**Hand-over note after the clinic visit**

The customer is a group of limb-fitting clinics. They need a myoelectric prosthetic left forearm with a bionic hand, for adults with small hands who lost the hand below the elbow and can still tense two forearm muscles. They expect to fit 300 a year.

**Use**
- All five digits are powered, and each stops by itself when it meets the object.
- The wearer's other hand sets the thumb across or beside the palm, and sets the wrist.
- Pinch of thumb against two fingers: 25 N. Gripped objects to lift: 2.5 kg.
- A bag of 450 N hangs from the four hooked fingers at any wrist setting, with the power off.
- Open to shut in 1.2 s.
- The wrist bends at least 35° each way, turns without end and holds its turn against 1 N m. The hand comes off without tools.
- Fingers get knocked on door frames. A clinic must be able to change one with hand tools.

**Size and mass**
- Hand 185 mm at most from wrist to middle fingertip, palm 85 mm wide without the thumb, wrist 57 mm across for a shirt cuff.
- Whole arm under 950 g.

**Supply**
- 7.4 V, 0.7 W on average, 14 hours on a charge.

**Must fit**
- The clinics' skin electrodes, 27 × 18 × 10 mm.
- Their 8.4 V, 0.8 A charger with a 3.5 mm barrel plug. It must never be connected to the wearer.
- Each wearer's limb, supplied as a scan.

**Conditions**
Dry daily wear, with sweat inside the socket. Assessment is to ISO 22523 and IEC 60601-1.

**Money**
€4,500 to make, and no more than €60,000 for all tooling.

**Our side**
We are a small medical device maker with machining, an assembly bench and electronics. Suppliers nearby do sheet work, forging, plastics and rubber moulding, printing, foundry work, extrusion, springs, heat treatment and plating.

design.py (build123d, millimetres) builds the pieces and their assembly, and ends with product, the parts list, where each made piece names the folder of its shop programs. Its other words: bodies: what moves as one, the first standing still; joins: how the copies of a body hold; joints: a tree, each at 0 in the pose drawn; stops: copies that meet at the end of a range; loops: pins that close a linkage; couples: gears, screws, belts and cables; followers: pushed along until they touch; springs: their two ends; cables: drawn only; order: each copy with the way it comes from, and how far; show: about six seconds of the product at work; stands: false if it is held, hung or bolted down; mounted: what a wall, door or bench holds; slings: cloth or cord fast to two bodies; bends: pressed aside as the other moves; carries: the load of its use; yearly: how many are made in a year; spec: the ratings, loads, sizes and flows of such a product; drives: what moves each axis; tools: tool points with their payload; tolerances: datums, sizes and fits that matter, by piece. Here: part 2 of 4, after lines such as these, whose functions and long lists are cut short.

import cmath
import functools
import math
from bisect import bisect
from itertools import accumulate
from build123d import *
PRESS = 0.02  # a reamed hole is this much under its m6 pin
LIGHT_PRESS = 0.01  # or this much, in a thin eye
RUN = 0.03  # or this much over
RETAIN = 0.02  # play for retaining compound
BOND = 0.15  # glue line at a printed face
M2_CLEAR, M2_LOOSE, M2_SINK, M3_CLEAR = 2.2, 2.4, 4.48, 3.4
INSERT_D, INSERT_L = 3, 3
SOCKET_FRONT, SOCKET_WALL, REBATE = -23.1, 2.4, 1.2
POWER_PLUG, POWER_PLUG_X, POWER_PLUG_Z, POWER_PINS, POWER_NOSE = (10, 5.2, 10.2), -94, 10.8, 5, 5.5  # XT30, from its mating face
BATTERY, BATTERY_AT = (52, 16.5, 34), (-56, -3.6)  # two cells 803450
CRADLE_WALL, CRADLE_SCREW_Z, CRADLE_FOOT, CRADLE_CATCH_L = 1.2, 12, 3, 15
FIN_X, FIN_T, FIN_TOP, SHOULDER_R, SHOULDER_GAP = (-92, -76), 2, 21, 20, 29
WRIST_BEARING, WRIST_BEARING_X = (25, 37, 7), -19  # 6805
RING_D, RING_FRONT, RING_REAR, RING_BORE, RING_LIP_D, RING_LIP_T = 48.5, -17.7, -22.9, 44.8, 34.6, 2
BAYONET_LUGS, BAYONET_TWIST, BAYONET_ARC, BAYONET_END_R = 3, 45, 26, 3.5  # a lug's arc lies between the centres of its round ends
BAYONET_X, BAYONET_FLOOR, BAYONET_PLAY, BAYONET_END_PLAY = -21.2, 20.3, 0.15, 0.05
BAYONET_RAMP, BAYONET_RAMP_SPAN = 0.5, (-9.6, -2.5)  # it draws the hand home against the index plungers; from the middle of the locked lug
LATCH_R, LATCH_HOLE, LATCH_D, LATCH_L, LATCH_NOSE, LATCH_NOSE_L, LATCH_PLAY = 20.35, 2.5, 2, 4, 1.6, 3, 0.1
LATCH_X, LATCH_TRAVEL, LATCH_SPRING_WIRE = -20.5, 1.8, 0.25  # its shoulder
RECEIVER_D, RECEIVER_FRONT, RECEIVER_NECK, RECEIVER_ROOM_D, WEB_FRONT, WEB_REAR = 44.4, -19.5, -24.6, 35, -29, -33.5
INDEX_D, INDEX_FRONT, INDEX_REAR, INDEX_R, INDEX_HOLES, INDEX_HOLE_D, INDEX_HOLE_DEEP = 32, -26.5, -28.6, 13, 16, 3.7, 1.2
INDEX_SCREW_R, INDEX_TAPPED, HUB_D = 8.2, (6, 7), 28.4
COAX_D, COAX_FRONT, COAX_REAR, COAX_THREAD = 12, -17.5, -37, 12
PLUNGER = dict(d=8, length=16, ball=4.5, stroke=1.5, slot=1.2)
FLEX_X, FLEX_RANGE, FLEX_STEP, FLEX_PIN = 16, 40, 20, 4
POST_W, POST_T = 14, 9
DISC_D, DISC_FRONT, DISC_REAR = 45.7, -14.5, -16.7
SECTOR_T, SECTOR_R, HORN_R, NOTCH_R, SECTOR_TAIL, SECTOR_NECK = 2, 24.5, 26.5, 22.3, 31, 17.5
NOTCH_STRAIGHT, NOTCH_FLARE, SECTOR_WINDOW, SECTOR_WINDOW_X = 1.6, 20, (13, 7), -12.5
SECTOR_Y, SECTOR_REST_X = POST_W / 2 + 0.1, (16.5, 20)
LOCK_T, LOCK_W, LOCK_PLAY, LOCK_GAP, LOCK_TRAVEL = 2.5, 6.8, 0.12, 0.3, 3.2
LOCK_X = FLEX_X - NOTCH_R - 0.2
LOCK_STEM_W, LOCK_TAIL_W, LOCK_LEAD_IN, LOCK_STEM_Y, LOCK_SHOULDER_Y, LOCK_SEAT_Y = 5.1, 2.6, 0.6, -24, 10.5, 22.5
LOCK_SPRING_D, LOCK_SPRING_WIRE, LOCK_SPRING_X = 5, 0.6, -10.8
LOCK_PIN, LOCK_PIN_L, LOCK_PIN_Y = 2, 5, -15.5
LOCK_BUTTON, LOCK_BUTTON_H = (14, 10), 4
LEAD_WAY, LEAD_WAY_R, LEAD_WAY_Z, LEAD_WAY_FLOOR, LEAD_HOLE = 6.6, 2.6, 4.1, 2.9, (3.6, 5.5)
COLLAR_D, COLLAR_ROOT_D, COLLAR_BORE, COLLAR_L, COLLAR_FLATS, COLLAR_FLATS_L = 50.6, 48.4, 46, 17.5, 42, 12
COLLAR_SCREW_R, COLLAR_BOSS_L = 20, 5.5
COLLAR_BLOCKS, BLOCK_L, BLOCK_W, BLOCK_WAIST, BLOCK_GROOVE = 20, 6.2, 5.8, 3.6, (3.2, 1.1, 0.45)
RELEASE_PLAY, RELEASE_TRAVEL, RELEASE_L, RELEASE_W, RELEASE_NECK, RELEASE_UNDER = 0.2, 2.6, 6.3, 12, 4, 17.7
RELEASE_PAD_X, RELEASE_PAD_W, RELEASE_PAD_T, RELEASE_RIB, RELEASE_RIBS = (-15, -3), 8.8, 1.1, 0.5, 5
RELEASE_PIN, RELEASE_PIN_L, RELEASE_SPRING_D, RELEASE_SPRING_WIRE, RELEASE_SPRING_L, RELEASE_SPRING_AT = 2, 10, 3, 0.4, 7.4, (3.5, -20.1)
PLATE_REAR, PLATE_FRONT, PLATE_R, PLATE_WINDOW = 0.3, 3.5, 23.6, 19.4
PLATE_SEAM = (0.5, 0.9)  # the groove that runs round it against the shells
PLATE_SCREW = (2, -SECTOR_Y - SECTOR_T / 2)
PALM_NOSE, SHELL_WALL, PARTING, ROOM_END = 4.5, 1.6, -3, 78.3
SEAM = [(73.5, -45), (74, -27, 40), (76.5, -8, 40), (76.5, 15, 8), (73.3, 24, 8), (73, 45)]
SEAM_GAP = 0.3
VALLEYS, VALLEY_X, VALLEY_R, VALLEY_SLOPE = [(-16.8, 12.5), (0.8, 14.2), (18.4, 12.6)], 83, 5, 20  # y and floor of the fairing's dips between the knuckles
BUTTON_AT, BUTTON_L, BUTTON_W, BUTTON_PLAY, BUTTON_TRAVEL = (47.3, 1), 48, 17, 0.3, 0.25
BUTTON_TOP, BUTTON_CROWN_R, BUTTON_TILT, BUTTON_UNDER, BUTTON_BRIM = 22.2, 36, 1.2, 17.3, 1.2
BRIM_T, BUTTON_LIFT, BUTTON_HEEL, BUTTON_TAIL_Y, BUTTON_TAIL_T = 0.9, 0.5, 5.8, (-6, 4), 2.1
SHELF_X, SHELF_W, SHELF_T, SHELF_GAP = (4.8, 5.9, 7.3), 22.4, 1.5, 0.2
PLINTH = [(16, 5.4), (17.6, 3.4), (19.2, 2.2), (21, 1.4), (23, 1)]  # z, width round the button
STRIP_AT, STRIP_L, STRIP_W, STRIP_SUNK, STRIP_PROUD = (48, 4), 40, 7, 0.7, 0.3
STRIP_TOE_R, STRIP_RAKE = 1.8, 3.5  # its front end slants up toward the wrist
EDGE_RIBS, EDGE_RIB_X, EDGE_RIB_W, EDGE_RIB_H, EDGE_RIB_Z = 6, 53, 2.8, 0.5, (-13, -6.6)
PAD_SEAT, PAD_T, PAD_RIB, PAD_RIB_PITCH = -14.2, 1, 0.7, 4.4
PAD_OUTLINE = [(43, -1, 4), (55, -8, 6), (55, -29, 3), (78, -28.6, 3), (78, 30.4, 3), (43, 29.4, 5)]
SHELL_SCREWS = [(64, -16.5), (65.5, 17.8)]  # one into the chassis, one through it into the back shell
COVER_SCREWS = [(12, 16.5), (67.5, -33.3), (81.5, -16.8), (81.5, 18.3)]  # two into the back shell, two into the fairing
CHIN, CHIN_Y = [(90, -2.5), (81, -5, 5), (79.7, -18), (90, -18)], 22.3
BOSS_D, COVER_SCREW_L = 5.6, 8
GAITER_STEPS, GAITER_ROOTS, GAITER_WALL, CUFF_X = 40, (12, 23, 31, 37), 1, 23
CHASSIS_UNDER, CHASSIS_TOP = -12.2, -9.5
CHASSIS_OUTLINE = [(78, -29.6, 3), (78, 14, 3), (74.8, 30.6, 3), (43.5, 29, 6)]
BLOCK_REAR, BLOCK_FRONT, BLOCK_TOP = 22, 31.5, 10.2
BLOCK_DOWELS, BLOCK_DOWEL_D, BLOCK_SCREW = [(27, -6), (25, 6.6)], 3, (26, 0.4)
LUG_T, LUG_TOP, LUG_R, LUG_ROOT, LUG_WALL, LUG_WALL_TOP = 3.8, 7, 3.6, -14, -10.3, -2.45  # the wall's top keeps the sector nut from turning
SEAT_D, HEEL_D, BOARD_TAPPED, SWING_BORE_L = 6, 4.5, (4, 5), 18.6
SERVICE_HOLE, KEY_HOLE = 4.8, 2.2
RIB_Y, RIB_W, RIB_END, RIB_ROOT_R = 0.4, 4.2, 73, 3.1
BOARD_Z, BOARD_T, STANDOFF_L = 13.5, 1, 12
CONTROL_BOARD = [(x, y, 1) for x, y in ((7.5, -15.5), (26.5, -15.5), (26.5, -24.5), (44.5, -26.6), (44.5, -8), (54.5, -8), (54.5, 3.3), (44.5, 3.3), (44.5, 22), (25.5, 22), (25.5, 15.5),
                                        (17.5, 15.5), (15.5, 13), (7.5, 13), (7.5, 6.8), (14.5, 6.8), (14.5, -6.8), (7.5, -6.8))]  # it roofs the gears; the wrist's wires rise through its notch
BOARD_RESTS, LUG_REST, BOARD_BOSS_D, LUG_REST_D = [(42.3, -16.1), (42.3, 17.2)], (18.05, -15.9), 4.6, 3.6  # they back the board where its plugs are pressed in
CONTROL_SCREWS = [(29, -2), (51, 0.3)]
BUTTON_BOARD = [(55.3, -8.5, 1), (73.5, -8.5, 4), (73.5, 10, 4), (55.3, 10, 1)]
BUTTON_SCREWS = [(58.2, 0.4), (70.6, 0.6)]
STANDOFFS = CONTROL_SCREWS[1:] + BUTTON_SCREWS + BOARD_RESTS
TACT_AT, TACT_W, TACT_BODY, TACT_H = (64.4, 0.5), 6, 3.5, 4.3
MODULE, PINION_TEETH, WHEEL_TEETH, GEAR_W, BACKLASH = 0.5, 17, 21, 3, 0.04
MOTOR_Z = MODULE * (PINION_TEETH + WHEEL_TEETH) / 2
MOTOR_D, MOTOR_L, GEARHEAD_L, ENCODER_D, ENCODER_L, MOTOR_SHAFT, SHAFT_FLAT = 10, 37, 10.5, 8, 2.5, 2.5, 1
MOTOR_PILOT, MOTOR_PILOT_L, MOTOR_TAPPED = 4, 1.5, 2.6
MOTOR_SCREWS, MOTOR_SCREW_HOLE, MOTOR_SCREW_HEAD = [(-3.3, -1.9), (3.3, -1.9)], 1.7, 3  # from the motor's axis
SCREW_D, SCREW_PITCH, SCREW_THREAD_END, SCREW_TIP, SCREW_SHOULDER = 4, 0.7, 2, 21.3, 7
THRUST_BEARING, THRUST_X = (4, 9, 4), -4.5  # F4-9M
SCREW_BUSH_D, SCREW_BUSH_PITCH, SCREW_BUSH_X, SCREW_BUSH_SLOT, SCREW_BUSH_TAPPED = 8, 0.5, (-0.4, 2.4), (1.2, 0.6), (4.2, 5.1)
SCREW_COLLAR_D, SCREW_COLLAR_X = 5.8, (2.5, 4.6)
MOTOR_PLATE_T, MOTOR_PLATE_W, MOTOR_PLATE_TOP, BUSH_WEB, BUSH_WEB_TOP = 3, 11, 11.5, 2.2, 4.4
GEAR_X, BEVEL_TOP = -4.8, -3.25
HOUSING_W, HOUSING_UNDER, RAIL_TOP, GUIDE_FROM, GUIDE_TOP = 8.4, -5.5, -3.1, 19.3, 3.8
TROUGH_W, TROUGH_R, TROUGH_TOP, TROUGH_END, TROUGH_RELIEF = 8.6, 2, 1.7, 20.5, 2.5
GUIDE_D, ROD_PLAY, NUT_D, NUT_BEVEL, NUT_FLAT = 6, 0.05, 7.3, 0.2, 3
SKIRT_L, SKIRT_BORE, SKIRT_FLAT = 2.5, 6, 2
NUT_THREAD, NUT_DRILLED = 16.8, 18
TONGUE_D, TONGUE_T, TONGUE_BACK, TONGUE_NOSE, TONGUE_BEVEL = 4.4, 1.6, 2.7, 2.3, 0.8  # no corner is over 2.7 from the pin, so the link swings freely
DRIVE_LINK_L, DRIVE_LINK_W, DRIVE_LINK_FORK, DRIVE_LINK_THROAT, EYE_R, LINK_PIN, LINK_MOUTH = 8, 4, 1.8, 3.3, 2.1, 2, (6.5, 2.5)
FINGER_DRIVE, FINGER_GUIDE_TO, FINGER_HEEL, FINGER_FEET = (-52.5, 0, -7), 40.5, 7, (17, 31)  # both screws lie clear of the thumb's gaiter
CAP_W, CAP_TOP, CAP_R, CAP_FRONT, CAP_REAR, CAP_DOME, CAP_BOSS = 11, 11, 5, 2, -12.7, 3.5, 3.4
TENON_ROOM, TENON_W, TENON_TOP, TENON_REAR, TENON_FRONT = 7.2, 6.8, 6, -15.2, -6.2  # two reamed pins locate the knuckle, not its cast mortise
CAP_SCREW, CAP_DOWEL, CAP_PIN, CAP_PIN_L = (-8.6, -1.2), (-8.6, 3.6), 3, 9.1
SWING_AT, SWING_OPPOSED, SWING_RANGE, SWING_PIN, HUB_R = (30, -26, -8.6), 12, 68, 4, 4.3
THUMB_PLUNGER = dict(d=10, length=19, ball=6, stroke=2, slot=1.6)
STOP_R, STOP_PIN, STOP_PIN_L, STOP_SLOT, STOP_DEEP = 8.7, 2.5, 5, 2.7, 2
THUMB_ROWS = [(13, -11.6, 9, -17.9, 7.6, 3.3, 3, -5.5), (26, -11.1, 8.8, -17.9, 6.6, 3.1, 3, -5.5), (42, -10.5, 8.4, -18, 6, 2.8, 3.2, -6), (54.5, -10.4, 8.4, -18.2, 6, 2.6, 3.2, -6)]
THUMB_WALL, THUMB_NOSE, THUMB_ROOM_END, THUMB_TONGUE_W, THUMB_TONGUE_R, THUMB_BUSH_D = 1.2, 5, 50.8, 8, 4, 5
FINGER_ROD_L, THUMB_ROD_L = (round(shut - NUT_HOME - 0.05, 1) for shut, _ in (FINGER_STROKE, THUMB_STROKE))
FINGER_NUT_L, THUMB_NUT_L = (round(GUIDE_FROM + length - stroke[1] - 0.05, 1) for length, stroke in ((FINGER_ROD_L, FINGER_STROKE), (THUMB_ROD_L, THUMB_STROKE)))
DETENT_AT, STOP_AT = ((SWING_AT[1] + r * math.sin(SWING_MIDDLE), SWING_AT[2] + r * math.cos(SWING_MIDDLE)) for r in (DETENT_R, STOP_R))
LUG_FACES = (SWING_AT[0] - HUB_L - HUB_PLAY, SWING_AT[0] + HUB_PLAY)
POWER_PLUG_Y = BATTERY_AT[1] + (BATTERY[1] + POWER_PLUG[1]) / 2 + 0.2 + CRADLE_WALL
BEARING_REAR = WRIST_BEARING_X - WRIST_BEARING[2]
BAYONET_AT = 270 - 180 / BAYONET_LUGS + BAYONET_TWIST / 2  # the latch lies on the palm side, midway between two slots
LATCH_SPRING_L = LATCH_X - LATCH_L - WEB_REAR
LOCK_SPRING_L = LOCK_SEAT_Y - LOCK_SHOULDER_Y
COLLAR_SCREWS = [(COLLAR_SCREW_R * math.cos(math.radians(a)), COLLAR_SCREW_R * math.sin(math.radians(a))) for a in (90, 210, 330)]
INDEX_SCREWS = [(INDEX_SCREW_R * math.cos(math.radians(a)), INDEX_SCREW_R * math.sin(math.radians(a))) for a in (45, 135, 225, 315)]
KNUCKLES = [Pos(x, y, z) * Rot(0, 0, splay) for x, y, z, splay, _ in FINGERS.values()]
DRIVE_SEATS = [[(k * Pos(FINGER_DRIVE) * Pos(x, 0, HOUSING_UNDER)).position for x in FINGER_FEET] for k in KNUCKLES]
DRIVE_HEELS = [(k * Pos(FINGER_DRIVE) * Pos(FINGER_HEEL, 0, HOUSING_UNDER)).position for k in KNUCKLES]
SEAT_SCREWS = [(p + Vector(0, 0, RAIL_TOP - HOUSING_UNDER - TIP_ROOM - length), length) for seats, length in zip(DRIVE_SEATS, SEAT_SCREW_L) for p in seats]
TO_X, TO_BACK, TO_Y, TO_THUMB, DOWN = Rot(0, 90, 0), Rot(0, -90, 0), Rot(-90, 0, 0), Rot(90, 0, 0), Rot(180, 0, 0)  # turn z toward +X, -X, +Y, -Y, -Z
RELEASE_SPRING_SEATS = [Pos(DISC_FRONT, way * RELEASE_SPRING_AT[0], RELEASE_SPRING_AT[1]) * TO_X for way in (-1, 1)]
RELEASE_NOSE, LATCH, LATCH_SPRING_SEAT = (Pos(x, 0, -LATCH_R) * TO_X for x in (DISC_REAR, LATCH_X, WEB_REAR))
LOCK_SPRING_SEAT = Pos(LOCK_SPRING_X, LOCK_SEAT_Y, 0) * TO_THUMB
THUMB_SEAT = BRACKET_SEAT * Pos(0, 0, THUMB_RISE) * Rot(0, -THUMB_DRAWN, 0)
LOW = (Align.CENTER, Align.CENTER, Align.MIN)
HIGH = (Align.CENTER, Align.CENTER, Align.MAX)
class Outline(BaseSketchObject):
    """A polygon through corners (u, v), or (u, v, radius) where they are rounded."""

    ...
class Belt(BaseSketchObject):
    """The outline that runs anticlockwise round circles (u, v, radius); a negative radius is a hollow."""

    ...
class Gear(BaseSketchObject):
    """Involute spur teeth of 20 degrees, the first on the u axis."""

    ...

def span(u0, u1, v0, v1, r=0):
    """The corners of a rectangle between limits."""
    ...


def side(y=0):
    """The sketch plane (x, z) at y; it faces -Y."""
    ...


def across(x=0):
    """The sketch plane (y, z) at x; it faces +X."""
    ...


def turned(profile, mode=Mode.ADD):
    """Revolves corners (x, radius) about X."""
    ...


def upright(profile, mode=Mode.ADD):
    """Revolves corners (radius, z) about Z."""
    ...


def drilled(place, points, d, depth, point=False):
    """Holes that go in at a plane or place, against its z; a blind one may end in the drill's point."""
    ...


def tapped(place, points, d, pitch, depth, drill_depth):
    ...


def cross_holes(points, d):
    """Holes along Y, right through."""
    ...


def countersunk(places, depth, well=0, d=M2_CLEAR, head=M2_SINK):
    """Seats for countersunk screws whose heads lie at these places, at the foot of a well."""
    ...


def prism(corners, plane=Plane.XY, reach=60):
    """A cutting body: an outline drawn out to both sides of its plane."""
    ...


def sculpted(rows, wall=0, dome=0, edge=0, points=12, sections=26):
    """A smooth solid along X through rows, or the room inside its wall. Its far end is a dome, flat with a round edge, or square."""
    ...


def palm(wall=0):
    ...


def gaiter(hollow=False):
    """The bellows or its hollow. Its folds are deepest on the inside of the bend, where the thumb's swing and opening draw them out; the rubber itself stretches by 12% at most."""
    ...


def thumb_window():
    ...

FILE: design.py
def make_battery_cradle():
    """A sleeve on two legs behind the receiver, whose wall lies between the pack and all terminals; a catch holds each side of the pack's rear end."""
    (long, thick, wide), (front, y) = BATTERY, BATTERY_AT
    room_y, room_z, rear, leg_w = thick / 2 + 0.2, wide / 2 + 0.2, front - long, 6.4 - y
    with BuildPart() as cradle:
        with BuildSketch(across(front + CRADLE_WALL)), Locations((y, 0)):
            RectangleRounded(2 * (room_y + CRADLE_WALL), 2 * (room_z + CRADLE_WALL), 4)
        extrude(amount=-long - CRADLE_WALL)
        with BuildSketch():
            Outline(span(rear, front - 0.4 * long, -30, (y - leg_w) / 2))  # open toward the band
            Outline(span(rear, rear + CRADLE_CATCH_L, -30, (y + leg_w) / 2 + 0.8))  # frees the catches
        extrude(amount=wide, both=True, mode=Mode.SUBTRACT)
        with BuildSketch(side(y / 2)):
            leg = [(WEB_REAR, CRADLE_SCREW_Z - 3.5), (WEB_REAR, room_z + CRADLE_WALL), (rear - 3, room_z + CRADLE_WALL), (rear - 3, room_z + 0.2),
                   (rear - 0.2, room_z - 1), (rear - 0.2, room_z), (front, room_z), (front, room_z - 1.8), (WEB_REAR - CRADLE_FOOT, room_z - 1.8), (WEB_REAR - CRADLE_FOOT, CRADLE_SCREW_Z - 3.5)]
            Outline(leg)
            Outline([(x, -z) for x, z in leg])
        extrude(amount=leg_w / 2, both=True)
        with BuildSketch():
            Belt([(x, 0, r) for x, r in ((FIN_X[0] + 0.5, 0.5), (FIN_X[0] + 4, FIN_T / 2), (FIN_X[1], FIN_T / 2), (FIN_X[0] + 4, FIN_T / 2))])  # the fins stop its sway
        extrude(amount=FIN_TOP, both=True)
        with BuildSketch(across(POWER_PLUG_X + 2)), Locations((POWER_PLUG_Y, 0)), GridLocations(0, 2 * POWER_PLUG_Z, 1, 2):  # clips for the two power plugs
            u, v = POWER_PLUG[1] / 2, POWER_PLUG[2] / 2
            for way in (-1, 1):
                Outline([(a, way * b) for a, b in ((-u - 1.2, v), (u, v), (u, v - 0.6), (u + 0.4, v - 0.6), (u + 1.5, v + 0.1), (u + 1.5, v + 0.9), (-u - 1.2, v + 0.9))])
        extrude(amount=6)
        with Locations(across(POWER_PLUG_X + POWER_PLUG[0])), Locations((POWER_PLUG_Y - u, 0)), GridLocations(0, 2 * POWER_PLUG_Z, 1, 2):
            Box(2 * CRADLE_WALL, POWER_PINS, 2, align=LOW)  # their stops
        with BuildSketch(across(front)), Locations((y, 0)):
            RectangleRounded(2 * room_y, 2 * room_z, 2.8)
        extrude(amount=-long, mode=Mode.SUBTRACT)
        with BuildSketch(across(front)), Locations((y, 0)):
            RectangleRounded(thick - 3, wide - 4.4, 2)  # way for the driver
        extrude(amount=CRADLE_WALL, mode=Mode.SUBTRACT)
        with BuildSketch(side()):
            toe = -LATCH_R - LATCH_D / 2 - 0.2
            Outline([(WEB_REAR, -room_z), (WEB_REAR, toe), (WEB_REAR - 1.5, toe), (WEB_REAR - 2 * CRADLE_FOOT, -room_z)])  # seat of the latch's spring
        extrude(amount=LATCH_D, both=True)
        countersunk([Pos(WEB_REAR - CRADLE_FOOT, 0, z) * TO_BACK for z in (-CRADLE_SCREW_Z, CRADLE_SCREW_Z)], CRADLE_FOOT)
    return cradle.part


# Wrist

def bayonet_arc(start, end, play=0):
    """The room that a lug of the coupling ring sweeps between two angles of its twist."""
    path = Edge.make_circle(BAYONET_FLOOR + BAYONET_END_R, start_angle=start - BAYONET_ARC / 2, end_angle=end + BAYONET_ARC / 2)
    with BuildSketch() as room:
        SlotArc(path, 2 * (BAYONET_END_R - play))
    return room.sketch


def make_receiver():
    """Three bayonet slots round the seat of the wrist bearing; the latch lies in a land between them."""
    seat, outer, floor, ledge = WRIST_BEARING[1] / 2 + 0.01, RECEIVER_D / 2, SOCKET_FRONT, BAYONET_X + BAYONET_END_PLAY
    with BuildPart() as slot:
        with BuildSketch(across(floor)):
            add(bayonet_arc(-BAYONET_TWIST, 0))
        extrude(amount=RECEIVER_FRONT - floor)
        with BuildSketch(side()):
            Outline([(floor, -outer), (ledge + BAYONET_RAMP, -outer), (ledge + BAYONET_RAMP, BAYONET_RAMP_SPAN[0]), (ledge, BAYONET_RAMP_SPAN[1]), (ledge, outer), (floor, outer)])
        extrude(amount=RECEIVER_D, both=True, mode=Mode.INTERSECT)
        with BuildSketch(across(floor)):
            add(bayonet_arc(-BAYONET_TWIST, -BAYONET_TWIST))  # the way in
        extrude(amount=RECEIVER_FRONT - floor)
    with BuildPart() as receiver:
        turned([(WEB_REAR, COAX_THREAD / 2), (WEB_REAR, outer - 0.5), (WEB_REAR + 0.5, outer), (RECEIVER_FRONT - 0.3, outer), (RECEIVER_FRONT, outer - 0.3), (RECEIVER_FRONT, seat + 0.4), (RECEIVER_FRONT - 0.4, seat),
                (BEARING_REAR, seat), (BEARING_REAR, RECEIVER_ROOM_D / 2), (WEB_FRONT, RECEIVER_ROOM_D / 2), (WEB_FRONT, COAX_THREAD / 2)])
        add([Rot(BAYONET_AT + 360 * k / BAYONET_LUGS, 0, 0) * slot.part for k in range(BAYONET_LUGS)], mode=Mode.SUBTRACT)
        drilled(across(WEB_FRONT), [(-INDEX_R, 0), (INDEX_R, 0)], PLUNGER["d"], WEB_FRONT - WEB_REAR)
        drilled(across(WEB_FRONT), [(0, -CRADLE_SCREW_Z), (0, CRADLE_SCREW_Z)], 2, WEB_FRONT - WEB_REAR)
        drilled(across(RECEIVER_FRONT), [(0, -LATCH_R)], LATCH_NOSE + LATCH_PLAY / 2, RECEIVER_FRONT - LATCH_X)
        drilled(LATCH, [(0, 0)], LATCH_D + LATCH_PLAY, LATCH_X - WEB_REAR)
    return receiver.part


def make_latch_pin():
    """Springs into a hole of the coupling ring at the end of its twist."""
    body, nose = LATCH_D / 2, LATCH_NOSE / 2
    with BuildPart() as pin:
        upright([(0, -LATCH_L), (body, -LATCH_L), (body, 0), (nose, 0), (nose, LATCH_NOSE_L - 0.3), (nose - 0.3, LATCH_NOSE_L), (0, LATCH_NOSE_L)])
    return pin.part


def make_coupling_ring():
    """The silver bayonet ring: it stays on the hand, and an eighth of a turn shuts the wrist bearing into the receiver. Its lugs are greased."""
    outer, bore, lip = RING_D / 2, RING_BORE / 2, WRIST_BEARING_X + RING_LIP_T
    with BuildPart() as ring:
        turned([(lip, RING_LIP_D / 2), (lip, bore + 0.3), (RING_FRONT, bore + 0.3), (RING_FRONT, outer - 0.4), (RING_FRONT - 0.4, outer), (RING_REAR + 0.4, outer), (RING_REAR, outer - 0.4), (RING_REAR, bore),
                (WRIST_BEARING_X, bore), (WRIST_BEARING_X, RING_LIP_D / 2)])
        with BuildSketch(across(RING_REAR)):  # the lugs
            with PolarLocations(0, BAYONET_LUGS, BAYONET_AT):
                add(bayonet_arc(0, 0, BAYONET_PLAY))
            Circle(bore + 1, mode=Mode.INTERSECT)
        extrude(amount=BAYONET_X - RING_REAR)
        with Locations(across(lip)), PolarLocations(LATCH_R, BAYONET_LUGS, 270):
            Cylinder(LATCH_HOLE / 2, RING_LIP_T, align=HIGH, mode=Mode.SUBTRACT)  # for the latch and the release slide's pin
    return ring.part


def make_index_ring():
    """Clamps the wrist bearing; the receiver's plungers click into its holes."""
    with BuildPart() as ring:
        turned([(BEARING_REAR, COAX_D / 2 - 1), (BEARING_REAR, HUB_D / 2), (INDEX_FRONT, HUB_D / 2), (INDEX_FRONT, INDEX_D / 2), (INDEX_REAR, INDEX_D / 2), (INDEX_REAR, COAX_D / 2 - 1)])
        with Locations(Pos(INDEX_REAR, 0, 0) * TO_BACK), PolarLocations(INDEX_R, INDEX_HOLES):
            Cylinder(INDEX_HOLE_D / 2, INDEX_HOLE_DEEP, align=HIGH, mode=Mode.SUBTRACT)  # the two balls hold 2.2 N m on these rims
        countersunk([Pos(INDEX_REAR, y, z) * TO_BACK for y, z in INDEX_SCREWS], BEARING_REAR - INDEX_REAR)
    return ring.part


def make_wrist_body():
    """Spigot, disc and flexion post in one piece."""
    seat, end, rim = WRIST_BEARING[0] / 2 + 0.005, BEARING_REAR + 0.2, DISC_D / 2
    with BuildPart() as body:
        turned([(DISC_FRONT, 0), (DISC_FRONT, rim - 0.4), (DISC_FRONT - 0.4, rim), (DISC_REAR, rim), (DISC_REAR, HUB_D / 2), (WRIST_BEARING_X, HUB_D / 2), (WRIST_BEARING_X, seat), (end + 0.4, seat),
                (end, seat - 0.4), (end, COAX_D / 2 + 0.3), (end + 0.3, COAX_D / 2), (COAX_FRONT, COAX_D / 2), (COAX_FRONT, 0)])
        with BuildSketch(side()):
            Belt([(DISC_FRONT, -POST_T / 2, 0), (FLEX_X, 0, POST_T / 2), (DISC_FRONT, POST_T / 2, 0)])
            with Locations((LOCK_X - LOCK_W / 2, 0)):
                Rectangle(LOCK_W + 2 * LOCK_PLAY, LOCK_T + LOCK_PLAY, mode=Mode.SUBTRACT)  # guide of the lock plate
        extrude(amount=POST_W / 2, both=True)
        cross_holes([(FLEX_X, 0)], FLEX_PIN - PRESS)
        with BuildSketch(Plane.XY.offset(POST_T / 2)):
            Outline(span(DISC_FRONT + 0.4, FLEX_X + POST_T, -LEAD_WAY / 2, LEAD_WAY / 2, LEAD_WAY_R))  # the six wires lie side by side in this groove, under the post's top
        extrude(amount=LEAD_WAY_FLOOR - POST_T / 2, mode=Mode.SUBTRACT)
        drilled(Pos(COAX_FRONT, 0, LEAD_WAY_Z) * TO_BACK, [(0, 0)], *LEAD_HOLE, point=True)
        drilled(across(DISC_FRONT), [(LOCK_PIN_Y, 0)], LOCK_PIN - PRESS, DISC_FRONT - DISC_REAR)
        drilled(across(DISC_FRONT), [(0, -LATCH_R)], RELEASE_PIN + LATCH_PLAY, DISC_FRONT - DISC_REAR)
        countersunk([Pos(DISC_REAR, *p) * TO_BACK for p in COLLAR_SCREWS], DISC_FRONT - DISC_REAR)
        tapped(Pos(end, 0, 0) * TO_BACK, INDEX_SCREWS, 2, 0.4, *INDEX_TAPPED)
    return body.part


def make_lock_plate():
    """Lies across the post in a notch of each sector. Only while its button is pressed right in do its two gates let the sectors pass."""
    rear, stem, gate, stop = LOCK_X - LOCK_W, LOCK_X - LOCK_STEM_W, FLEX_X - SECTOR_R - LOCK_GAP - 0.1, LOCK_PIN_Y + LOCK_PIN / 2
    gates, tail, tip = [], LOCK_TAIL_W / 2, LOCK_SEAT_Y - LOCK_TRAVEL
    for y in (-SECTOR_Y - SECTOR_T, SECTOR_Y):
        first, last = y - LOCK_TRAVEL - LOCK_GAP, y + SECTOR_T - LOCK_TRAVEL + LOCK_GAP
        gates += [(LOCK_X, first), (gate, first, 0.3), (gate, last, 0.3), (LOCK_X, last + LOCK_LEAD_IN)]
    with BuildPart() as plate:
        with BuildSketch():
            Outline([(LOCK_X, LOCK_STEM_Y, 0.5), *gates, (LOCK_X, LOCK_SHOULDER_Y, 0.8), (LOCK_SPRING_X + tail, LOCK_SHOULDER_Y), (LOCK_SPRING_X + tail, tip, 0.8), (LOCK_SPRING_X - tail, tip, 0.8),
                     (LOCK_SPRING_X - tail, LOCK_SHOULDER_Y), (rear, LOCK_SHOULDER_Y), (rear, stop), (stem, stop), (stem, LOCK_STEM_Y, 0.5)])
        extrude(amount=LOCK_T)
    return plate.part


def lock_button_room(start, play=0):
    with BuildPart() as room:
        with BuildSketch(side(start)), Locations((LOCK_X - LOCK_STEM_W / 2, 0)):
            SlotOverall(*(size + 2 * play for size in LOCK_BUTTON), rotation=90)
        extrude(amount=2 * LOCK_BUTTON_H)
    return room.part


def make_lock_button():
    """On the collar's thumb side, flush with the tread, so that neither a sleeve nor a table can press it."""
    back = LOCK_BUTTON_H - COLLAR_D / 2
    with BuildPart() as button:
        add(lock_button_room(back))
        turned(span(-COLLAR_L, 0, 0, COLLAR_D / 2), Mode.INTERSECT)
        fillet(button.faces().sort_by(Axis.Y)[0].edges(), 0.7)
        chamfer(button.faces().sort_by(Axis.Y)[-1].edges(), 1.3)  # clears the wrist plate
        with BuildSketch(side(back)), Locations((LOCK_X - LOCK_STEM_W / 2, 0)):
            Rectangle(LOCK_STEM_W + 2 * BOND, LOCK_T + 2 * BOND)
        extrude(amount=back - LOCK_STEM_Y, mode=Mode.SUBTRACT)
    return button.part


def coil_spring(d, wire, length):
    with BuildPart() as spring:
        with BuildSketch():
            Circle(d / 2)
            Circle(d / 2 - wire, mode=Mode.SUBTRACT)
        extrude(amount=length)
    return spring.part


def make_lock_spring():
    return coil_spring(LOCK_SPRING_D, LOCK_SPRING_WIRE, LOCK_SPRING_L)


def make_release_spring():
    return coil_spring(RELEASE_SPRING_D, RELEASE_SPRING_WIRE, RELEASE_SPRING_L)


def make_latch_spring():
    return coil_spring(LATCH_D - LATCH_PLAY, LATCH_SPRING_WIRE, LATCH_SPRING_L)


def make_release_slide():
    """On the collar's palm side. Drawn back with the wrist unturned, its pin pushes the latch out of the coupling ring and takes the ring along, so that two clicks of the wrist free the hand."""
    rear, (heel, toe), under = DISC_FRONT + RELEASE_TRAVEL, RELEASE_PAD_X, COLLAR_ROOT_D / 2 + RELEASE_PLAY
    with BuildPart() as slide:
        with BuildSketch():  # the ribbed thumb pad
            Outline(span(heel, toe, under, under + RELEASE_PAD_T, 0.3))
            with Locations(((heel + toe) / 2, under + RELEASE_PAD_T)), GridLocations((toe - heel) / RELEASE_RIBS, 0, RELEASE_RIBS, 1):
                Circle(RELEASE_RIB)
        revolve(axis=Axis.X)
        add(prism(span(-RELEASE_PAD_W / 2, RELEASE_PAD_W / 2, -COLLAR_D, 0), across()), mode=Mode.INTERSECT)
        with BuildSketch(across(rear)):
            Outline(span(-RELEASE_W / 2, RELEASE_W / 2, -COLLAR_D, -RELEASE_UNDER, 1.5))
            Circle(COLLAR_BORE / 2 - RELEASE_PLAY, mode=Mode.INTERSECT)
            Outline(span(-RELEASE_NECK / 2, RELEASE_NECK / 2, -under - RELEASE_PAD_T / 2, -LATCH_R))
        extrude(amount=RELEASE_L)
        with Locations(RELEASE_NOSE):
            Cylinder((RELEASE_PIN - RUN) / 2, RELEASE_PIN_L + RELEASE_L, align=LOW, mode=Mode.SUBTRACT)
        with Locations(*RELEASE_SPRING_SEATS):
            Cylinder((RELEASE_SPRING_D + RELEASE_PLAY) / 2, RELEASE_SPRING_L, align=LOW, mode=Mode.SUBTRACT)
    return slide.part


def make_collar():
    """The grip by which the wrist is turned, screwed fast to the wrist body's disc."""
    root, bore = COLLAR_ROOT_D / 2, COLLAR_BORE / 2
    with BuildPart() as tread:
        with BuildSketch(Plane.XY.offset(bore + 0.3)), Locations((-COLLAR_L / 2, 0)):
            end, neck = COLLAR_L / 2 - 0.5, COLLAR_L / 2 - 0.5 - BLOCK_L
            half = [(end, BLOCK_W / 2, 0.8), (neck + 0.9, BLOCK_W / 2), (neck - 0.7, BLOCK_WAIST / 2), (0.7 - neck, BLOCK_WAIST / 2), (-neck - 0.9, BLOCK_W / 2), (-end, BLOCK_W / 2, 0.8)]
            Outline(half + [(-u, -v, *r) for u, v, *r in half])
        extrude(amount=3)
        crest = COLLAR_D / 2
        turned([(0, 0), (0, root), (-1.6, crest), (-BLOCK_L, crest), (-BLOCK_L - 1.2, crest - 0.5), (BLOCK_L + 1.2 - COLLAR_L, crest - 0.5), (BLOCK_L - COLLAR_L, crest),
                (1.6 - COLLAR_L, crest), (-COLLAR_L, root), (-COLLAR_L, 0)], Mode.INTERSECT)
        with BuildSketch(Plane.XY.offset(crest - BLOCK_GROOVE[2])), Locations((-COLLAR_L / 2, 0)), GridLocations(COLLAR_L - BLOCK_L - 1.6, 0, 2, 1):
            SlotOverall(*BLOCK_GROOVE[:2])  # a short groove in each block
        extrude(amount=1, mode=Mode.SUBTRACT)
    with BuildPart() as collar:
        turned([(0, bore + 0.5), (0, root), (-COLLAR_L, root), (-COLLAR_L, bore), (-0.8, bore)])
        turns = [360 * k / COLLAR_BLOCKS for k in range(COLLAR_BLOCKS)]
        add([Rot(turn, 0, 0) * tread.part for turn in turns if turn != 180])  # the release slide takes the place of one block
        with BuildSketch(across(DISC_FRONT)):  # flats that guide the lock's button and seat its spring
            Circle(bore + 0.5)
            Rectangle(COLLAR_FLATS, COLLAR_D, mode=Mode.SUBTRACT)
        extrude(amount=COLLAR_FLATS_L)
        with BuildSketch(across(DISC_FRONT)), PolarLocations(COLLAR_SCREW_R, len(COLLAR_SCREWS), 90):  # bosses for the inserts
            Belt([(0, 0, BOSS_D / 2), (bore - COLLAR_SCREW_R, -BOSS_D / 2, 0), (bore - COLLAR_SCREW_R, BOSS_D / 2, 0)])
        extrude(amount=COLLAR_BOSS_L)
        drilled(across(DISC_FRONT + INSERT_L + 1.5), COLLAR_SCREWS, INSERT_D, INSERT_L + 1.5)
        drilled(LOCK_SPRING_SEAT * DOWN, [(0, 0)], LOCK_SPRING_D + 0.4, LOCK_SPRING_L)
        add(lock_button_room(2 * LOCK_BUTTON_H - COLLAR_D / 2 - LOCK_GAP, LOCK_GAP), mode=Mode.SUBTRACT)
        with BuildSketch(across(DISC_FRONT)):  # the button's guide is open toward the disc
            Circle(bore)
            Outline(span(-root, 0, -LOCK_BUTTON[1] / 2, LOCK_BUTTON[1] / 2), mode=Mode.INTERSECT)
        extrude(amount=LOCK_BUTTON[1] / 2, mode=Mode.SUBTRACT)
        with BuildSketch():
            Outline(span(-COLLAR_L, DISC_FRONT + RELEASE_TRAVEL + RELEASE_L, -RELEASE_NECK / 2 - RELEASE_PLAY, RELEASE_NECK / 2 + RELEASE_PLAY))  # the slide's slot
        extrude(amount=-COLLAR_D, mode=Mode.SUBTRACT)
    return collar.part


def make_flexion_sector():
    """Five notches 20 degrees apart, flared so that the lock plate finds its way in; the horns beside the outer two stop the wrist. Drawn about the flexion axis."""
    shoulder, tail, half = PLATE_REAR - FLEX_X, SECTOR_TAIL - FLEX_X, (LOCK_T + LOCK_PLAY) / 2
    turn, mouth = cmath.rect(1, -math.radians(FLEX_RANGE)), half + (HORN_R - NOTCH_R - NOTCH_STRAIGHT) * math.tan(math.radians(NOTCH_FLARE))
    horn = [(p.real, p.imag) for p in (complex(-NOTCH_R, half) * turn, complex(-HORN_R, half) * turn, complex(-HORN_R + 0.3, half + 2.6) * turn)]
    horn += [(shoulder, horn[-1][1] - 0.6), (shoulder, SECTOR_NECK), (PLATE_FRONT + 0.6 - FLEX_X, SECTOR_NECK, 1)]
    rest = [*((x - FLEX_X, BOARD_Z, 1) for x in SECTOR_REST_X), (SECTOR_REST_X[1] + 1 - FLEX_X, BLOCK_TOP, 2)]  # the control board lies on it
    with BuildPart() as sector:
        with BuildSketch():
            Circle(SECTOR_R)
            Outline(span(-HORN_R, horn[0][0] + 0.3, -HORN_R, HORN_R), mode=Mode.INTERSECT)
            with PolarLocations(NOTCH_R, 2 * FLEX_RANGE // FLEX_STEP + 1, 180 - FLEX_RANGE, 2 * FLEX_RANGE, endpoint=True):
                Outline([(0, half), (0, -half), (NOTCH_STRAIGHT, -half), (HORN_R - NOTCH_R, -mouth), (HORN_R - NOTCH_R, mouth), (NOTCH_STRAIGHT, half)], mode=Mode.SUBTRACT)
            Outline([*horn, (-4.5, 7, 4), *rest, (tail, BLOCK_TOP, 2), (tail, CHASSIS_TOP + 0.2, 2), (tail - 7, CHASSIS_TOP + 0.2, 3), (-4.5, -6.5, 8), *((u, -v, *r) for u, v, *r in horn[::-1])])
            with Locations((SECTOR_WINDOW_X, 0)):
                SlotOverall(*SECTOR_WINDOW, rotation=90, mode=Mode.SUBTRACT)
        extrude(amount=SECTOR_T)
        top = Plane.XY.offset(SECTOR_T)
        drilled(top, [(0, 0)], FLEX_PIN + RUN, SECTOR_T)
        drilled(top, [(x - FLEX_X, z) for x, z in BLOCK_DOWELS], BLOCK_DOWEL_D + RUN, SECTOR_T)
        drilled(top, [(BLOCK_SCREW[0] - FLEX_X, BLOCK_SCREW[1])], M3_CLEAR, SECTOR_T)
    return sector.part


def make_wrist_plate():
    """The hand's rounded base, which swings inside the collar and centres both shells."""
    with BuildPart() as plate:
        turned([(PLATE_REAR, 0), (PLATE_REAR, PLATE_R - 1, 1), (PLATE_FRONT - 1.2, PLATE_R, 2), (PLATE_FRONT - PLATE_SEAM[0], PLATE_R), (PLATE_FRONT, PLATE_R - PLATE_SEAM[1]),
                (PLATE_FRONT, PLATE_R - 2.6), (PLATE_FRONT + 2, PLATE_R - 2.9), (PLATE_FRONT + 2, PLATE_R - 4.4), (PLATE_FRONT, PLATE_R - 4.4), (PLATE_FRONT, 0)])
        with BuildSketch(across()):
            Rectangle(2 * SECTOR_Y + 0.4, 2 * PLATE_WINDOW)
            Rectangle(2 * (SECTOR_Y + SECTOR_T) + 0.3, 2 * SECTOR_NECK + 0.2)
        extrude(amount=10, mode=Mode.SUBTRACT)
        with BuildSketch(Plane.XY.offset(BUTTON_UNDER - SHELF_GAP)):  # the shelf under the button's tail, notched for the sectors
            (middle, notch, front), inner, outer = SHELF_X, SECTOR_Y - 0.2, SECTOR_Y + SECTOR_T + 0.15
            half = [(middle, inner), (notch, inner), (notch, outer), (PLATE_FRONT, outer), (PLATE_FRONT, SHELF_W / 2), (front, SHELF_W / 2, 1)]
            Outline(half + [(x, -y, *r) for x, y, *r in half[::-1]])
        extrude(amount=-SHELF_T)
        drilled(Plane.XY.offset(PLATE_R), [PLATE_SCREW], 1.3, PLATE_R - SECTOR_NECK)
    return plate.part


# Palm

def behind_seam(shift):
    return prism([(x + shift, y, *r) for x, y, *r in SEAM] + [(-10, SEAM[-1][1]), (-10, SEAM[0][1])])


@functools.cache
def palm_room():
    return palm(SHELL_WALL).split(across(ROOM_END), Keep.BOTTOM)


@functools.cache
def finger_ways():
    """The scallop round each knuckle, and the tunnel for its drive. The little finger's knuckle and its screw lie open at the side."""
    with BuildPart() as way:
        with BuildSketch():
            Outline(span(CAP_REAR - 0.3, 10, -CAP_W / 2 - 0.3, CAP_W / 2 + 0.3, CAP_DOME))
        extrude(amount=25, both=True)
        with BuildSketch(across(CAP_REAR + 4)):
            floor = FINGER_DRIVE[2] + HOUSING_UNDER - 0.3
            Belt([(-HOUSING_W / 2 - 0.4, floor, 0), (HOUSING_W / 2 + 0.4, floor, 0), (MOTOR_D / 2 + 0.3, floor + 3, 0), (0, FINGER_DRIVE[2] + MOTOR_Z, MOTOR_D / 2 + 0.3), (-MOTOR_D / 2 - 0.3, floor + 3, 0)])
        extrude(amount=-16)
    cheek = prism([(CAP_REAR + 2.5, 15), (CAP_REAR + 0.3, 3, 20), (CAP_REAR + 1.5, -9), (10, -9), (10, 15)], side(CAP_W), CAP_W)
    return [*(k * way.part for k in KNUCKLES), KNUCKLES[-1] * cheek]


def crown(drop):
    """The gentle barrel that the button's face and its plinth's rim follow."""
    with BuildPart() as barrel:
        with Locations(Pos(*BUTTON_AT, BUTTON_TOP - BUTTON_CROWN_R) * Rot(0, 90 + BUTTON_TILT, 0)):
            Cylinder(BUTTON_CROWN_R - drop, BUTTON_L + 30)
    return barrel.part


def strip_outline(grow=0):
    with BuildPart() as tool:
        with BuildSketch(side(25)), Locations(STRIP_AT):
            end, r = STRIP_L / 2, STRIP_W / 2
            Belt([(r - end, 0, r + grow), (end - STRIP_TOE_R, STRIP_TOE_R - r, STRIP_TOE_R + grow), (end - STRIP_RAKE - r, 0.5, r - 0.5 + grow)])
        extrude(amount=-20)
    return tool.part


def make_back_shell():
    with BuildPart() as plinth:
        for z, rim in PLINTH:
            with BuildSketch(Plane.XY.offset(z)), Locations(BUTTON_AT):
                SlotOverall(BUTTON_L + 2 * rim, BUTTON_W + 2 * rim)
        loft()
        add(crown(0.4), mode=Mode.INTERSECT)
    feet = [(*SHELL_SCREWS[1], CHASSIS_TOP)] + [(*p, PARTING) for p in COVER_SCREWS[:2]]
    with BuildPart() as bosses:
        with Locations(*feet):
            Cylinder(BOSS_D / 2, 35, align=LOW)
        add(palm(STRIP_SUNK), mode=Mode.INTERSECT)
    with BuildPart() as shell:
        add(palm())
        split(bisect_by=Plane.XY.offset(PARTING))
        add(plinth.part)
        add(behind_seam(0), mode=Mode.INTERSECT)
        add(palm(SHELL_WALL), mode=Mode.SUBTRACT)
        add(bosses.part)
        drilled(DOWN, [(x, -y, -z) for x, y, z in feet], INSERT_D, INSERT_L + 1.5)
        with BuildSketch(Plane.XY.offset(BOARD_Z)), Locations(BUTTON_AT):
            SlotOverall(BUTTON_L + 2 * BUTTON_PLAY, BUTTON_W + 2 * BUTTON_PLAY)
        extrude(amount=15, mode=Mode.SUBTRACT)
        with BuildSketch(Plane.XY.offset(BUTTON_UNDER + BRIM_T + BUTTON_LIFT)), Locations(BUTTON_AT):
            SlotOverall(BUTTON_L + 2 * (BUTTON_BRIM + BUTTON_PLAY), BUTTON_W + 2 * (BUTTON_BRIM + BUTTON_PLAY))  # the ledge that keeps the button in
        extrude(amount=-5, mode=Mode.SUBTRACT)
        add(strip_outline(0.15) - palm(STRIP_SUNK), mode=Mode.SUBTRACT)
    return shell.part

def make_button():
    with BuildPart() as button:
        with BuildSketch(Plane.XY.offset(BUTTON_UNDER)), Locations(BUTTON_AT):
            SlotOverall(BUTTON_L, BUTTON_W)
        extrude(amount=8)
        add(crown(0), mode=Mode.INTERSECT)
        fillet(button.faces().sort_by(Axis.Z)[-1].edges(), 0.7)
        with BuildSketch(Plane.XY.offset(BUTTON_UNDER)), Locations(BUTTON_AT):
            SlotOverall(BUTTON_L + 2 * BUTTON_BRIM, BUTTON_W + 2 * BUTTON_BRIM)
        extrude(amount=BRIM_T)
        with BuildSketch(Plane.XY.offset(BUTTON_UNDER)), Locations(BUTTON_AT):
            SlotOverall(BUTTON_L - 2.4, BUTTON_W - 2.4)
        extrude(amount=2.3, mode=Mode.SUBTRACT)
        with Locations((*TACT_AT, BOARD_Z + BOARD_T + TACT_H)):
            Cylinder(2, 1.2, align=LOW)  # the stem on the switch
        with BuildSketch(Plane.XY.offset(BUTTON_UNDER)):  # it hinges on the end of this tail, so 3 to 11 N anywhere on its face trip the switch
            Outline(span(BUTTON_HEEL, BUTTON_AT[0] - BUTTON_L / 2 + 6, *BUTTON_TAIL_Y, 0.5))
        extrude(amount=BUTTON_TAIL_T)
    return button.part


def make_side_strip():
    with BuildPart() as strip:
        add(strip_outline())
        add(palm(-STRIP_PROUD), mode=Mode.INTERSECT)
        add(palm(STRIP_SUNK), mode=Mode.SUBTRACT)
    return strip.part


def make_knuckle_fairing():
    with BuildPart() as fairing:
        add(palm())
        split(bisect_by=Plane.XY.offset(PARTING))
        add(behind_seam(SEAM_GAP), mode=Mode.SUBTRACT)
        add(palm_room(), mode=Mode.SUBTRACT)
        add(finger_ways(), mode=Mode.SUBTRACT)
        with Locations(*(Pos(VALLEY_X, y, z + VALLEY_R) * Rot(0, 90 + VALLEY_SLOPE, 0) for y, z in VALLEYS)):
            Cylinder(VALLEY_R, 20, mode=Mode.SUBTRACT)
        with Locations(*((x, y, PARTING) for x, y in COVER_SCREWS[2:])):
            Cylinder(INSERT_D / 2, INSERT_L + 1.5, align=LOW, mode=Mode.SUBTRACT)
    return fairing.part


def make_palm_cover():
    """Grip ribs run round its little-finger edge."""
    with BuildPart() as ribs:
        with BuildSketch(side(25)), Locations((EDGE_RIB_X, sum(EDGE_RIB_Z) / 2)), GridLocations(PAD_RIB_PITCH, 0, EDGE_RIBS, 1):
            SlotOverall(EDGE_RIB_Z[1] - EDGE_RIB_Z[0], EDGE_RIB_W, rotation=90)
        extrude(amount=-20)
        add(palm(-EDGE_RIB_H), mode=Mode.INTERSECT)
    with BuildPart() as boss:
        with Locations(*((*p, PARTING) for p in COVER_SCREWS[:2])):
            Cylinder(BOSS_D / 2 + 0.5, 25, align=HIGH)
        add(palm(STRIP_SUNK), mode=Mode.INTERSECT)
    with BuildPart() as cover:
        add(palm())
        split(bisect_by=Plane.XY.offset(PARTING), keep=Keep.BOTTOM)
        add(ribs.part)
        add(palm_room(), mode=Mode.SUBTRACT)
        add(boss.part)
        with BuildSketch(Plane.XY.offset(PAD_SEAT)) as seat:
            Outline(PAD_OUTLINE)
        extrude(amount=CHASSIS_UNDER - PAD_SEAT)  # flat for the pad outside, and for the chassis inside
        extrude(seat.sketch, amount=-4, mode=Mode.SUBTRACT)
        add(finger_ways(), mode=Mode.SUBTRACT)
        add(prism(CHIN, side(CHIN_Y + 10), 10), mode=Mode.SUBTRACT)
        add(thumb_window(), mode=Mode.SUBTRACT)
        drilled(Plane.XY.offset(CHASSIS_TOP), [(p.X, p.Y) for p, _ in SEAT_SCREWS], SERVICE_HOLE, CHASSIS_TOP - PAD_SEAT)  # the drives' screws back out into these, and the pad keeps them there
        countersunk([Pos(x, y, PAD_SEAT) * DOWN for x, y in SHELL_SCREWS], 3, d=M2_LOOSE)
        countersunk([Pos(x, y, PARTING + INSERT_L - COVER_SCREW_L) * DOWN for x, y in COVER_SCREWS], COVER_SCREW_L, well=15, d=M2_LOOSE)
    return cover.part


def ribbed_mat(corners, middle, ribs, screws):
    """Drawn on its glued face, with a hole over each screw."""
    with BuildPart() as pad:
        with BuildSketch(side()):
            Outline(span(middle - 25, middle + 25, -PAD_T, 0))
            with Locations((middle, -PAD_T)), GridLocations(PAD_RIB_PITCH, 0, ribs, 1):
                Outline([(-1.6, 0), (-1, -PAD_RIB, 0.6), (1, -PAD_RIB, 0.6), (1.6, 0)])
        extrude(amount=35, both=True)
        with BuildSketch():
            Outline(corners)
            offset(amount=-0.2)
        extrude(amount=-3, mode=Mode.INTERSECT)
        drilled(Plane.XY, screws, 5, 3)
    return pad.part


def make_palm_pad():
    with BuildPart() as pad:
        add(ribbed_mat(PAD_OUTLINE, 59.6, 9, SHELL_SCREWS))
        drilled(Plane.XY, [(p.X, p.Y) for p, _ in SEAT_SCREWS], KEY_HOLE, 3)  # for the key of the drives' screws
    return pad.part


@functools.cache
def thumb_body():
    return sculpted(THUMB_ROWS, edge=THUMB_NOSE)


def gaiter_rooms():
    """The palm that the gaiter's foot is bonded on, its hollow, and the thumb that its cuff is bonded on."""
    return palm(), gaiter(True) - THUMB_SEAT * prism(span(CUFF_X, 40, -20, 9), side(), 13), THUMB_SEAT * thumb_body()


def make_thumb_gaiter():
    """A flange laps the palm on the side that the thumb swings away from."""
    with BuildPart() as boot:
        add(gaiter())
        for room in gaiter_rooms():
            add(room, mode=Mode.SUBTRACT)
    return boot.part


def make_chassis():
    """Carries the four drives on seats of their own heights, the wrist block and the thumb's lugs."""
    (rear, front), edge = LUG_FACES, SWING_AT[1] - LUG_R
    fork = [(rear - LUG_T, LUG_WALL, 1), (rear - LUG_T, edge, 1), (rear, edge), (rear, LUG_ROOT), (front, LUG_ROOT), (front, edge)]
    with BuildPart() as chassis:
        with BuildSketch(Plane.XY.offset(CHASSIS_UNDER)):
            Outline([*fork, (front + LUG_T, edge), *CHASSIS_OUTLINE, (BLOCK_REAR, 11, 2), (BLOCK_REAR, LUG_WALL, 3.1)])
        extrude(amount=CHASSIS_TOP - CHASSIS_UNDER)
        deck = Plane.XY.offset(CHASSIS_TOP)
        for p, d in [(heel, HEEL_D) for heel in DRIVE_HEELS] + [(p, SEAT_D) for seats in DRIVE_SEATS for p in seats]:
            if p.Z > CHASSIS_TOP + 0.1:
                with Locations((p.X, p.Y, CHASSIS_TOP)):
                    Cylinder(d / 2, p.Z - CHASSIS_TOP, align=LOW)
        with BuildSketch(deck):
            flank = [(BLOCK_FRONT - 1, SECTOR_Y - 1), (BLOCK_FRONT, SECTOR_Y - 1), (BLOCK_FRONT, RIB_W / 2, RIB_ROOT_R), (RIB_END, RIB_W / 2, 2)]
            Outline([(x, RIB_Y + way * y, *r) for way in (-1, 1) for x, y, *r in flank[::-way]])  # the rib carries the fingers' bending into the block
        extrude(amount=BOARD_Z - STANDOFF_L - CHASSIS_TOP)
        with BuildSketch(deck):
            Outline([*fork, (front + LUG_T, edge), (front + LUG_T, LUG_WALL, 1)])
        extrude(amount=LUG_TOP - CHASSIS_TOP)
        with BuildSketch(Plane.XY.offset(LUG_WALL_TOP)):
            Outline(span(0, 40, LUG_ROOT, LUG_WALL))
        extrude(amount=10, mode=Mode.SUBTRACT)
        with BuildSketch(deck):
            Outline(span(BLOCK_REAR, BLOCK_FRONT, -SECTOR_Y, SECTOR_Y))
        extrude(amount=BLOCK_TOP - CHASSIS_TOP)
        for points, d, top in ((CONTROL_SCREWS[:1], BOARD_BOSS_D, BOARD_Z), ([LUG_REST], LUG_REST_D, BOARD_Z), (BOARD_RESTS, BOARD_BOSS_D, BOARD_Z - STANDOFF_L)):
            with Locations(deck), Locations(*points):
                Cylinder(d / 2, top - CHASSIS_TOP, align=LOW)
        drilled(side(-SECTOR_Y), BLOCK_DOWELS, BLOCK_DOWEL_D - PRESS, 2 * SECTOR_Y)
        drilled(side(-SECTOR_Y), [BLOCK_SCREW], M3_CLEAR, 2 * SECTOR_Y)
        drilled(Pos(rear - LUG_T, *SWING_AT[1:]) * TO_BACK, [(0, 0)], SWING_PIN - PRESS, SWING_BORE_L, point=True)
        drilled(across(front + LUG_T), [STOP_AT], STOP_PIN - PRESS, LUG_T)
        drilled(across(rear), [DETENT_AT], THUMB_PLUNGER["d"], LUG_T)
        tapped(Plane.XY.offset(BOARD_Z), CONTROL_SCREWS[:1], 2, 0.4, *BOARD_TAPPED)
        tapped(Plane.XY.offset(BOARD_Z - STANDOFF_L), STANDOFFS, 2, 0.4, *BOARD_TAPPED)
        for p, d in zip(SHELL_SCREWS, (2, M2_LOOSE)):
            drilled(deck, [p], d, CHASSIS_TOP - CHASSIS_UNDER)
        for head, length in SEAT_SCREWS:
            with Locations((head.X, head.Y, CHASSIS_UNDER)):
                mouth = M2_SINK / 2 + head.Z - CHASSIS_UNDER
                Cone(mouth, 0, mouth, align=LOW, mode=Mode.SUBTRACT)
                Cylinder(M2_CLEAR / 2, length, align=LOW, mode=Mode.SUBTRACT)
    return chassis.part


def board(corners, screws):
    with BuildPart() as pcb:
        with BuildSketch():
            Outline(corners)
            with Locations(*screws):
                Circle(M2_CLEAR / 2, mode=Mode.SUBTRACT)
        extrude(amount=BOARD_T)
    return pcb.part


def make_control_board():
    return board(CONTROL_BOARD, CONTROL_SCREWS)


def make_button_board():
    return board(BUTTON_BOARD, BUTTON_SCREWS)


# Linear drive

MOTOR_PLATE = [(-HOUSING_W / 2, HOUSING_UNDER), (HOUSING_W / 2, HOUSING_UNDER), (MOTOR_PLATE_W / 2, BEVEL_TOP), (MOTOR_PLATE_W / 2, MOTOR_PLATE_TOP, 2),
               (-MOTOR_PLATE_W / 2, MOTOR_PLATE_TOP, 2), (-MOTOR_PLATE_W / 2, BEVEL_TOP)]
MOTOR_SCREW_SEATS = [Pos(-MOTOR_PLATE_T, y, MOTOR_Z + z) * TO_BACK for y, z in MOTOR_SCREWS]


def drive_frame(trough_to, guide_to, feet):
    """Motor plate, the trough whose walls carry the thrust and on whose floor the nut's flat rides, and the pushrod's guide."""
    with BuildPart() as frame:
        with BuildSketch(across(-MOTOR_PLATE_T)):
            Outline(MOTOR_PLATE)
            Belt([(0, z, (MOTOR_PILOT + RUN) / 2) for z in (MOTOR_Z, 20)], mode=Mode.SUBTRACT)  # the motor's pilot drops in here, with its lead on
        extrude(amount=MOTOR_PLATE_T + trough_to)
        with BuildSketch(side()):
            Outline([(0, 20), (0, BUSH_WEB_TOP), (BUSH_WEB, BUSH_WEB_TOP), (BUSH_WEB, TROUGH_TOP, TROUGH_R), (GUIDE_FROM, TROUGH_TOP, TROUGH_R), (GUIDE_FROM, GUIDE_TOP), (guide_to, GUIDE_TOP), (guide_to, 20)])
        extrude(amount=MOTOR_PLATE_W, both=True, mode=Mode.SUBTRACT)
        add(prism(span(GUIDE_FROM, guide_to, HOUSING_UNDER, GUIDE_TOP), side(), HOUSING_W / 2))
        with BuildSketch(Plane.XY.offset(RAIL_TOP)):
            Outline(span(BUSH_WEB, GUIDE_FROM, -TROUGH_W / 2, TROUGH_W / 2, TROUGH_R))
            with Locations((GUIDE_FROM - TROUGH_RELIEF / 2, 0)):
                SlotCenterToCenter(NUT_D - 2 * NUT_BEVEL, TROUGH_RELIEF, rotation=90)  # clears the corners, so that the nut stops flat on the guide
        extrude(amount=GUIDE_TOP - RAIL_TOP, mode=Mode.SUBTRACT)
        seat, shoulder = (THRUST_BEARING[1] + RUN) / 2, THRUST_X + THRUST_BEARING[2]
        turned([(-MOTOR_PLATE_T, 0), (-MOTOR_PLATE_T, seat + 0.3), (0.3 - MOTOR_PLATE_T, seat), (shoulder, seat), (shoulder, 0)], Mode.SUBTRACT)
        tapped(Pos(shoulder, 0, 0) * TO_BACK, [(0, 0)], SCREW_BUSH_D, SCREW_BUSH_PITCH, *SCREW_BUSH_TAPPED)  # the nut passes before the bush goes in
        drilled(across(guide_to), [(0, 0)], GUIDE_D, guide_to - GUIDE_FROM + 1)
        countersunk(MOTOR_SCREW_SEATS, MOTOR_PLATE_T, d=MOTOR_SCREW_HOLE, head=MOTOR_SCREW_HEAD)
        drilled(Plane.XY.offset(-1), [(x, 0) for x in feet], 2, -HOUSING_UNDER)
    return frame.part


def make_drive_housing():
    x, _, z = FINGER_DRIVE
    with BuildPart() as housing:
        add(drive_frame(TROUGH_END, FINGER_GUIDE_TO, FINGER_FEET))
        with BuildSketch(side(TENON_W / 2)):  # the tenon in the knuckle
            Outline([(TENON_REAR - x, GUIDE_TOP - 0.5), (TENON_FRONT - x, GUIDE_TOP - 0.5, 2), (TENON_FRONT - x, TENON_TOP - z, 2), (TENON_REAR - x, TENON_TOP - z, 3)])
        extrude(amount=TENON_W)
        drilled(across(-x), [(0, 0)], LINK_MOUTH[0], LINK_MOUTH[1] - x - FINGER_GUIDE_TO)  # room for the drive link
        cross_holes([(CAP_SCREW[0] - x, CAP_SCREW[1] - z)], CAP_PIN)
        cross_holes([(CAP_DOWEL[0] - x, CAP_DOWEL[1] - z)], LINK_PIN)
    return housing.part


def make_screw_bush():
    """The lead screw's radial bearing; it is screwed into the frame behind the nut."""
    (rear, front), bore, r = SCREW_BUSH_X, (SCREW_D + RUN) / 2, SCREW_BUSH_D / 2
    with BuildPart() as bush:
        turned([(rear, bore), (rear, r), (front - 0.35, r), (front, r - 0.35), (front, bore)])
        with BuildSketch(across(rear)):
            Rectangle(SCREW_BUSH_D, SCREW_BUSH_SLOT[0])  # for the driver
        extrude(amount=SCREW_BUSH_SLOT[1], mode=Mode.SUBTRACT)
    return bush.part


def make_screw_collar():
    """A round nut, locked on the lead screw 0.1 from the bush."""
    with BuildPart() as collar:
        turned(span(*SCREW_COLLAR_X, SCREW_D / 2, SCREW_COLLAR_D / 2))
    return collar.part


def make_lead_screw():
    """The wheel is cut on the screw's head; the shoulder takes the grip's pull into the thrust bearing, and a collar on the thread a push."""
    r = SCREW_D / 2 - 0.005
    with BuildPart() as screw:
        turned([(GEAR_X, 0), (GEAR_X, SCREW_SHOULDER / 2), (THRUST_X, SCREW_SHOULDER / 2), (THRUST_X, r), (SCREW_TIP - 0.5, r), (SCREW_TIP, r - 0.5), (SCREW_TIP, 0)])
        with BuildSketch(across(GEAR_X)):
            Gear(WHEEL_TEETH)
        extrude(amount=-GEAR_W)
    return screw.part


def make_pinion():
    with BuildPart() as pinion:
        with BuildSketch(across()):
            Gear(PINION_TEETH)
        extrude(amount=-GEAR_W)
        bore = MOTOR_SHAFT / 2 + RETAIN
        with BuildSketch(across()):  # bonded on the flat of the motor's shaft
            Circle(bore)
            Outline(span(SHAFT_FLAT + RETAIN, 3, -3, 3), mode=Mode.SUBTRACT)
        extrude(amount=-GEAR_W, mode=Mode.SUBTRACT)
        turned([(-bore - 0.3, 0), (0, bore + 0.3), (0, 0)], Mode.SUBTRACT)
    return pinion.part


def pushrod(length, nut):
    """Nut, rod and tongue in one piece; length runs from the thread's start to the pin. Its skirt reaches over the turning collar and stops on the fixed bush, so the screw cannot jam."""
    r, tongue, nose = (GUIDE_D - ROD_PLAY) / 2, length - TONGUE_BACK, length + TONGUE_NOSE
    with BuildPart() as rod:
        turned([(0, 0), (0, SKIRT_BORE / 2), (-SKIRT_L, SKIRT_BORE / 2), (-SKIRT_L, NUT_D / 2), (nut - NUT_BEVEL, NUT_D / 2), (nut, NUT_D / 2 - NUT_BEVEL), (nut, r),
                (tongue - 0.4, r), (tongue, r - 0.4), (tongue, TONGUE_D / 2), (nose - TONGUE_BEVEL, TONGUE_D / 2), (nose, TONGUE_D / 2 - TONGUE_BEVEL), (nose, 0)])
        split(bisect_by=Plane.XY.offset(-NUT_FLAT))
        add(prism(span(-SKIRT_L, 0, -NUT_D, -SKIRT_FLAT), side()), mode=Mode.SUBTRACT)
        with BuildSketch(across(tongue)), GridLocations(TONGUE_T + 3, 0, 2, 1):
            Rectangle(3, GUIDE_D)
        extrude(amount=nose - tongue, mode=Mode.SUBTRACT)
        cross_holes([(length, 0)], LINK_PIN + RUN)
        tapped(TO_BACK, [(0, 0)], SCREW_D, SCREW_PITCH, NUT_THREAD, NUT_DRILLED)
    return rod.part


def make_finger_pushrod():
    return pushrod(FINGER_ROD_L, FINGER_NUT_L)


def make_thumb_pushrod():
    return pushrod(THUMB_ROD_L, THUMB_NUT_L)


def make_drive_link():
    with BuildPart() as link:
        with BuildSketch(side()):
            Belt([(0, 0, EYE_R), (DRIVE_LINK_L, 0, EYE_R)])
        extrude(amount=DRIVE_LINK_W / 2, both=True)
        Box(2 * DRIVE_LINK_THROAT, DRIVE_LINK_FORK, 3 * EYE_R, mode=Mode.SUBTRACT)
        cross_holes([(0, 0), (DRIVE_LINK_L, 0)], LINK_PIN - LIGHT_PRESS)
    return link.part
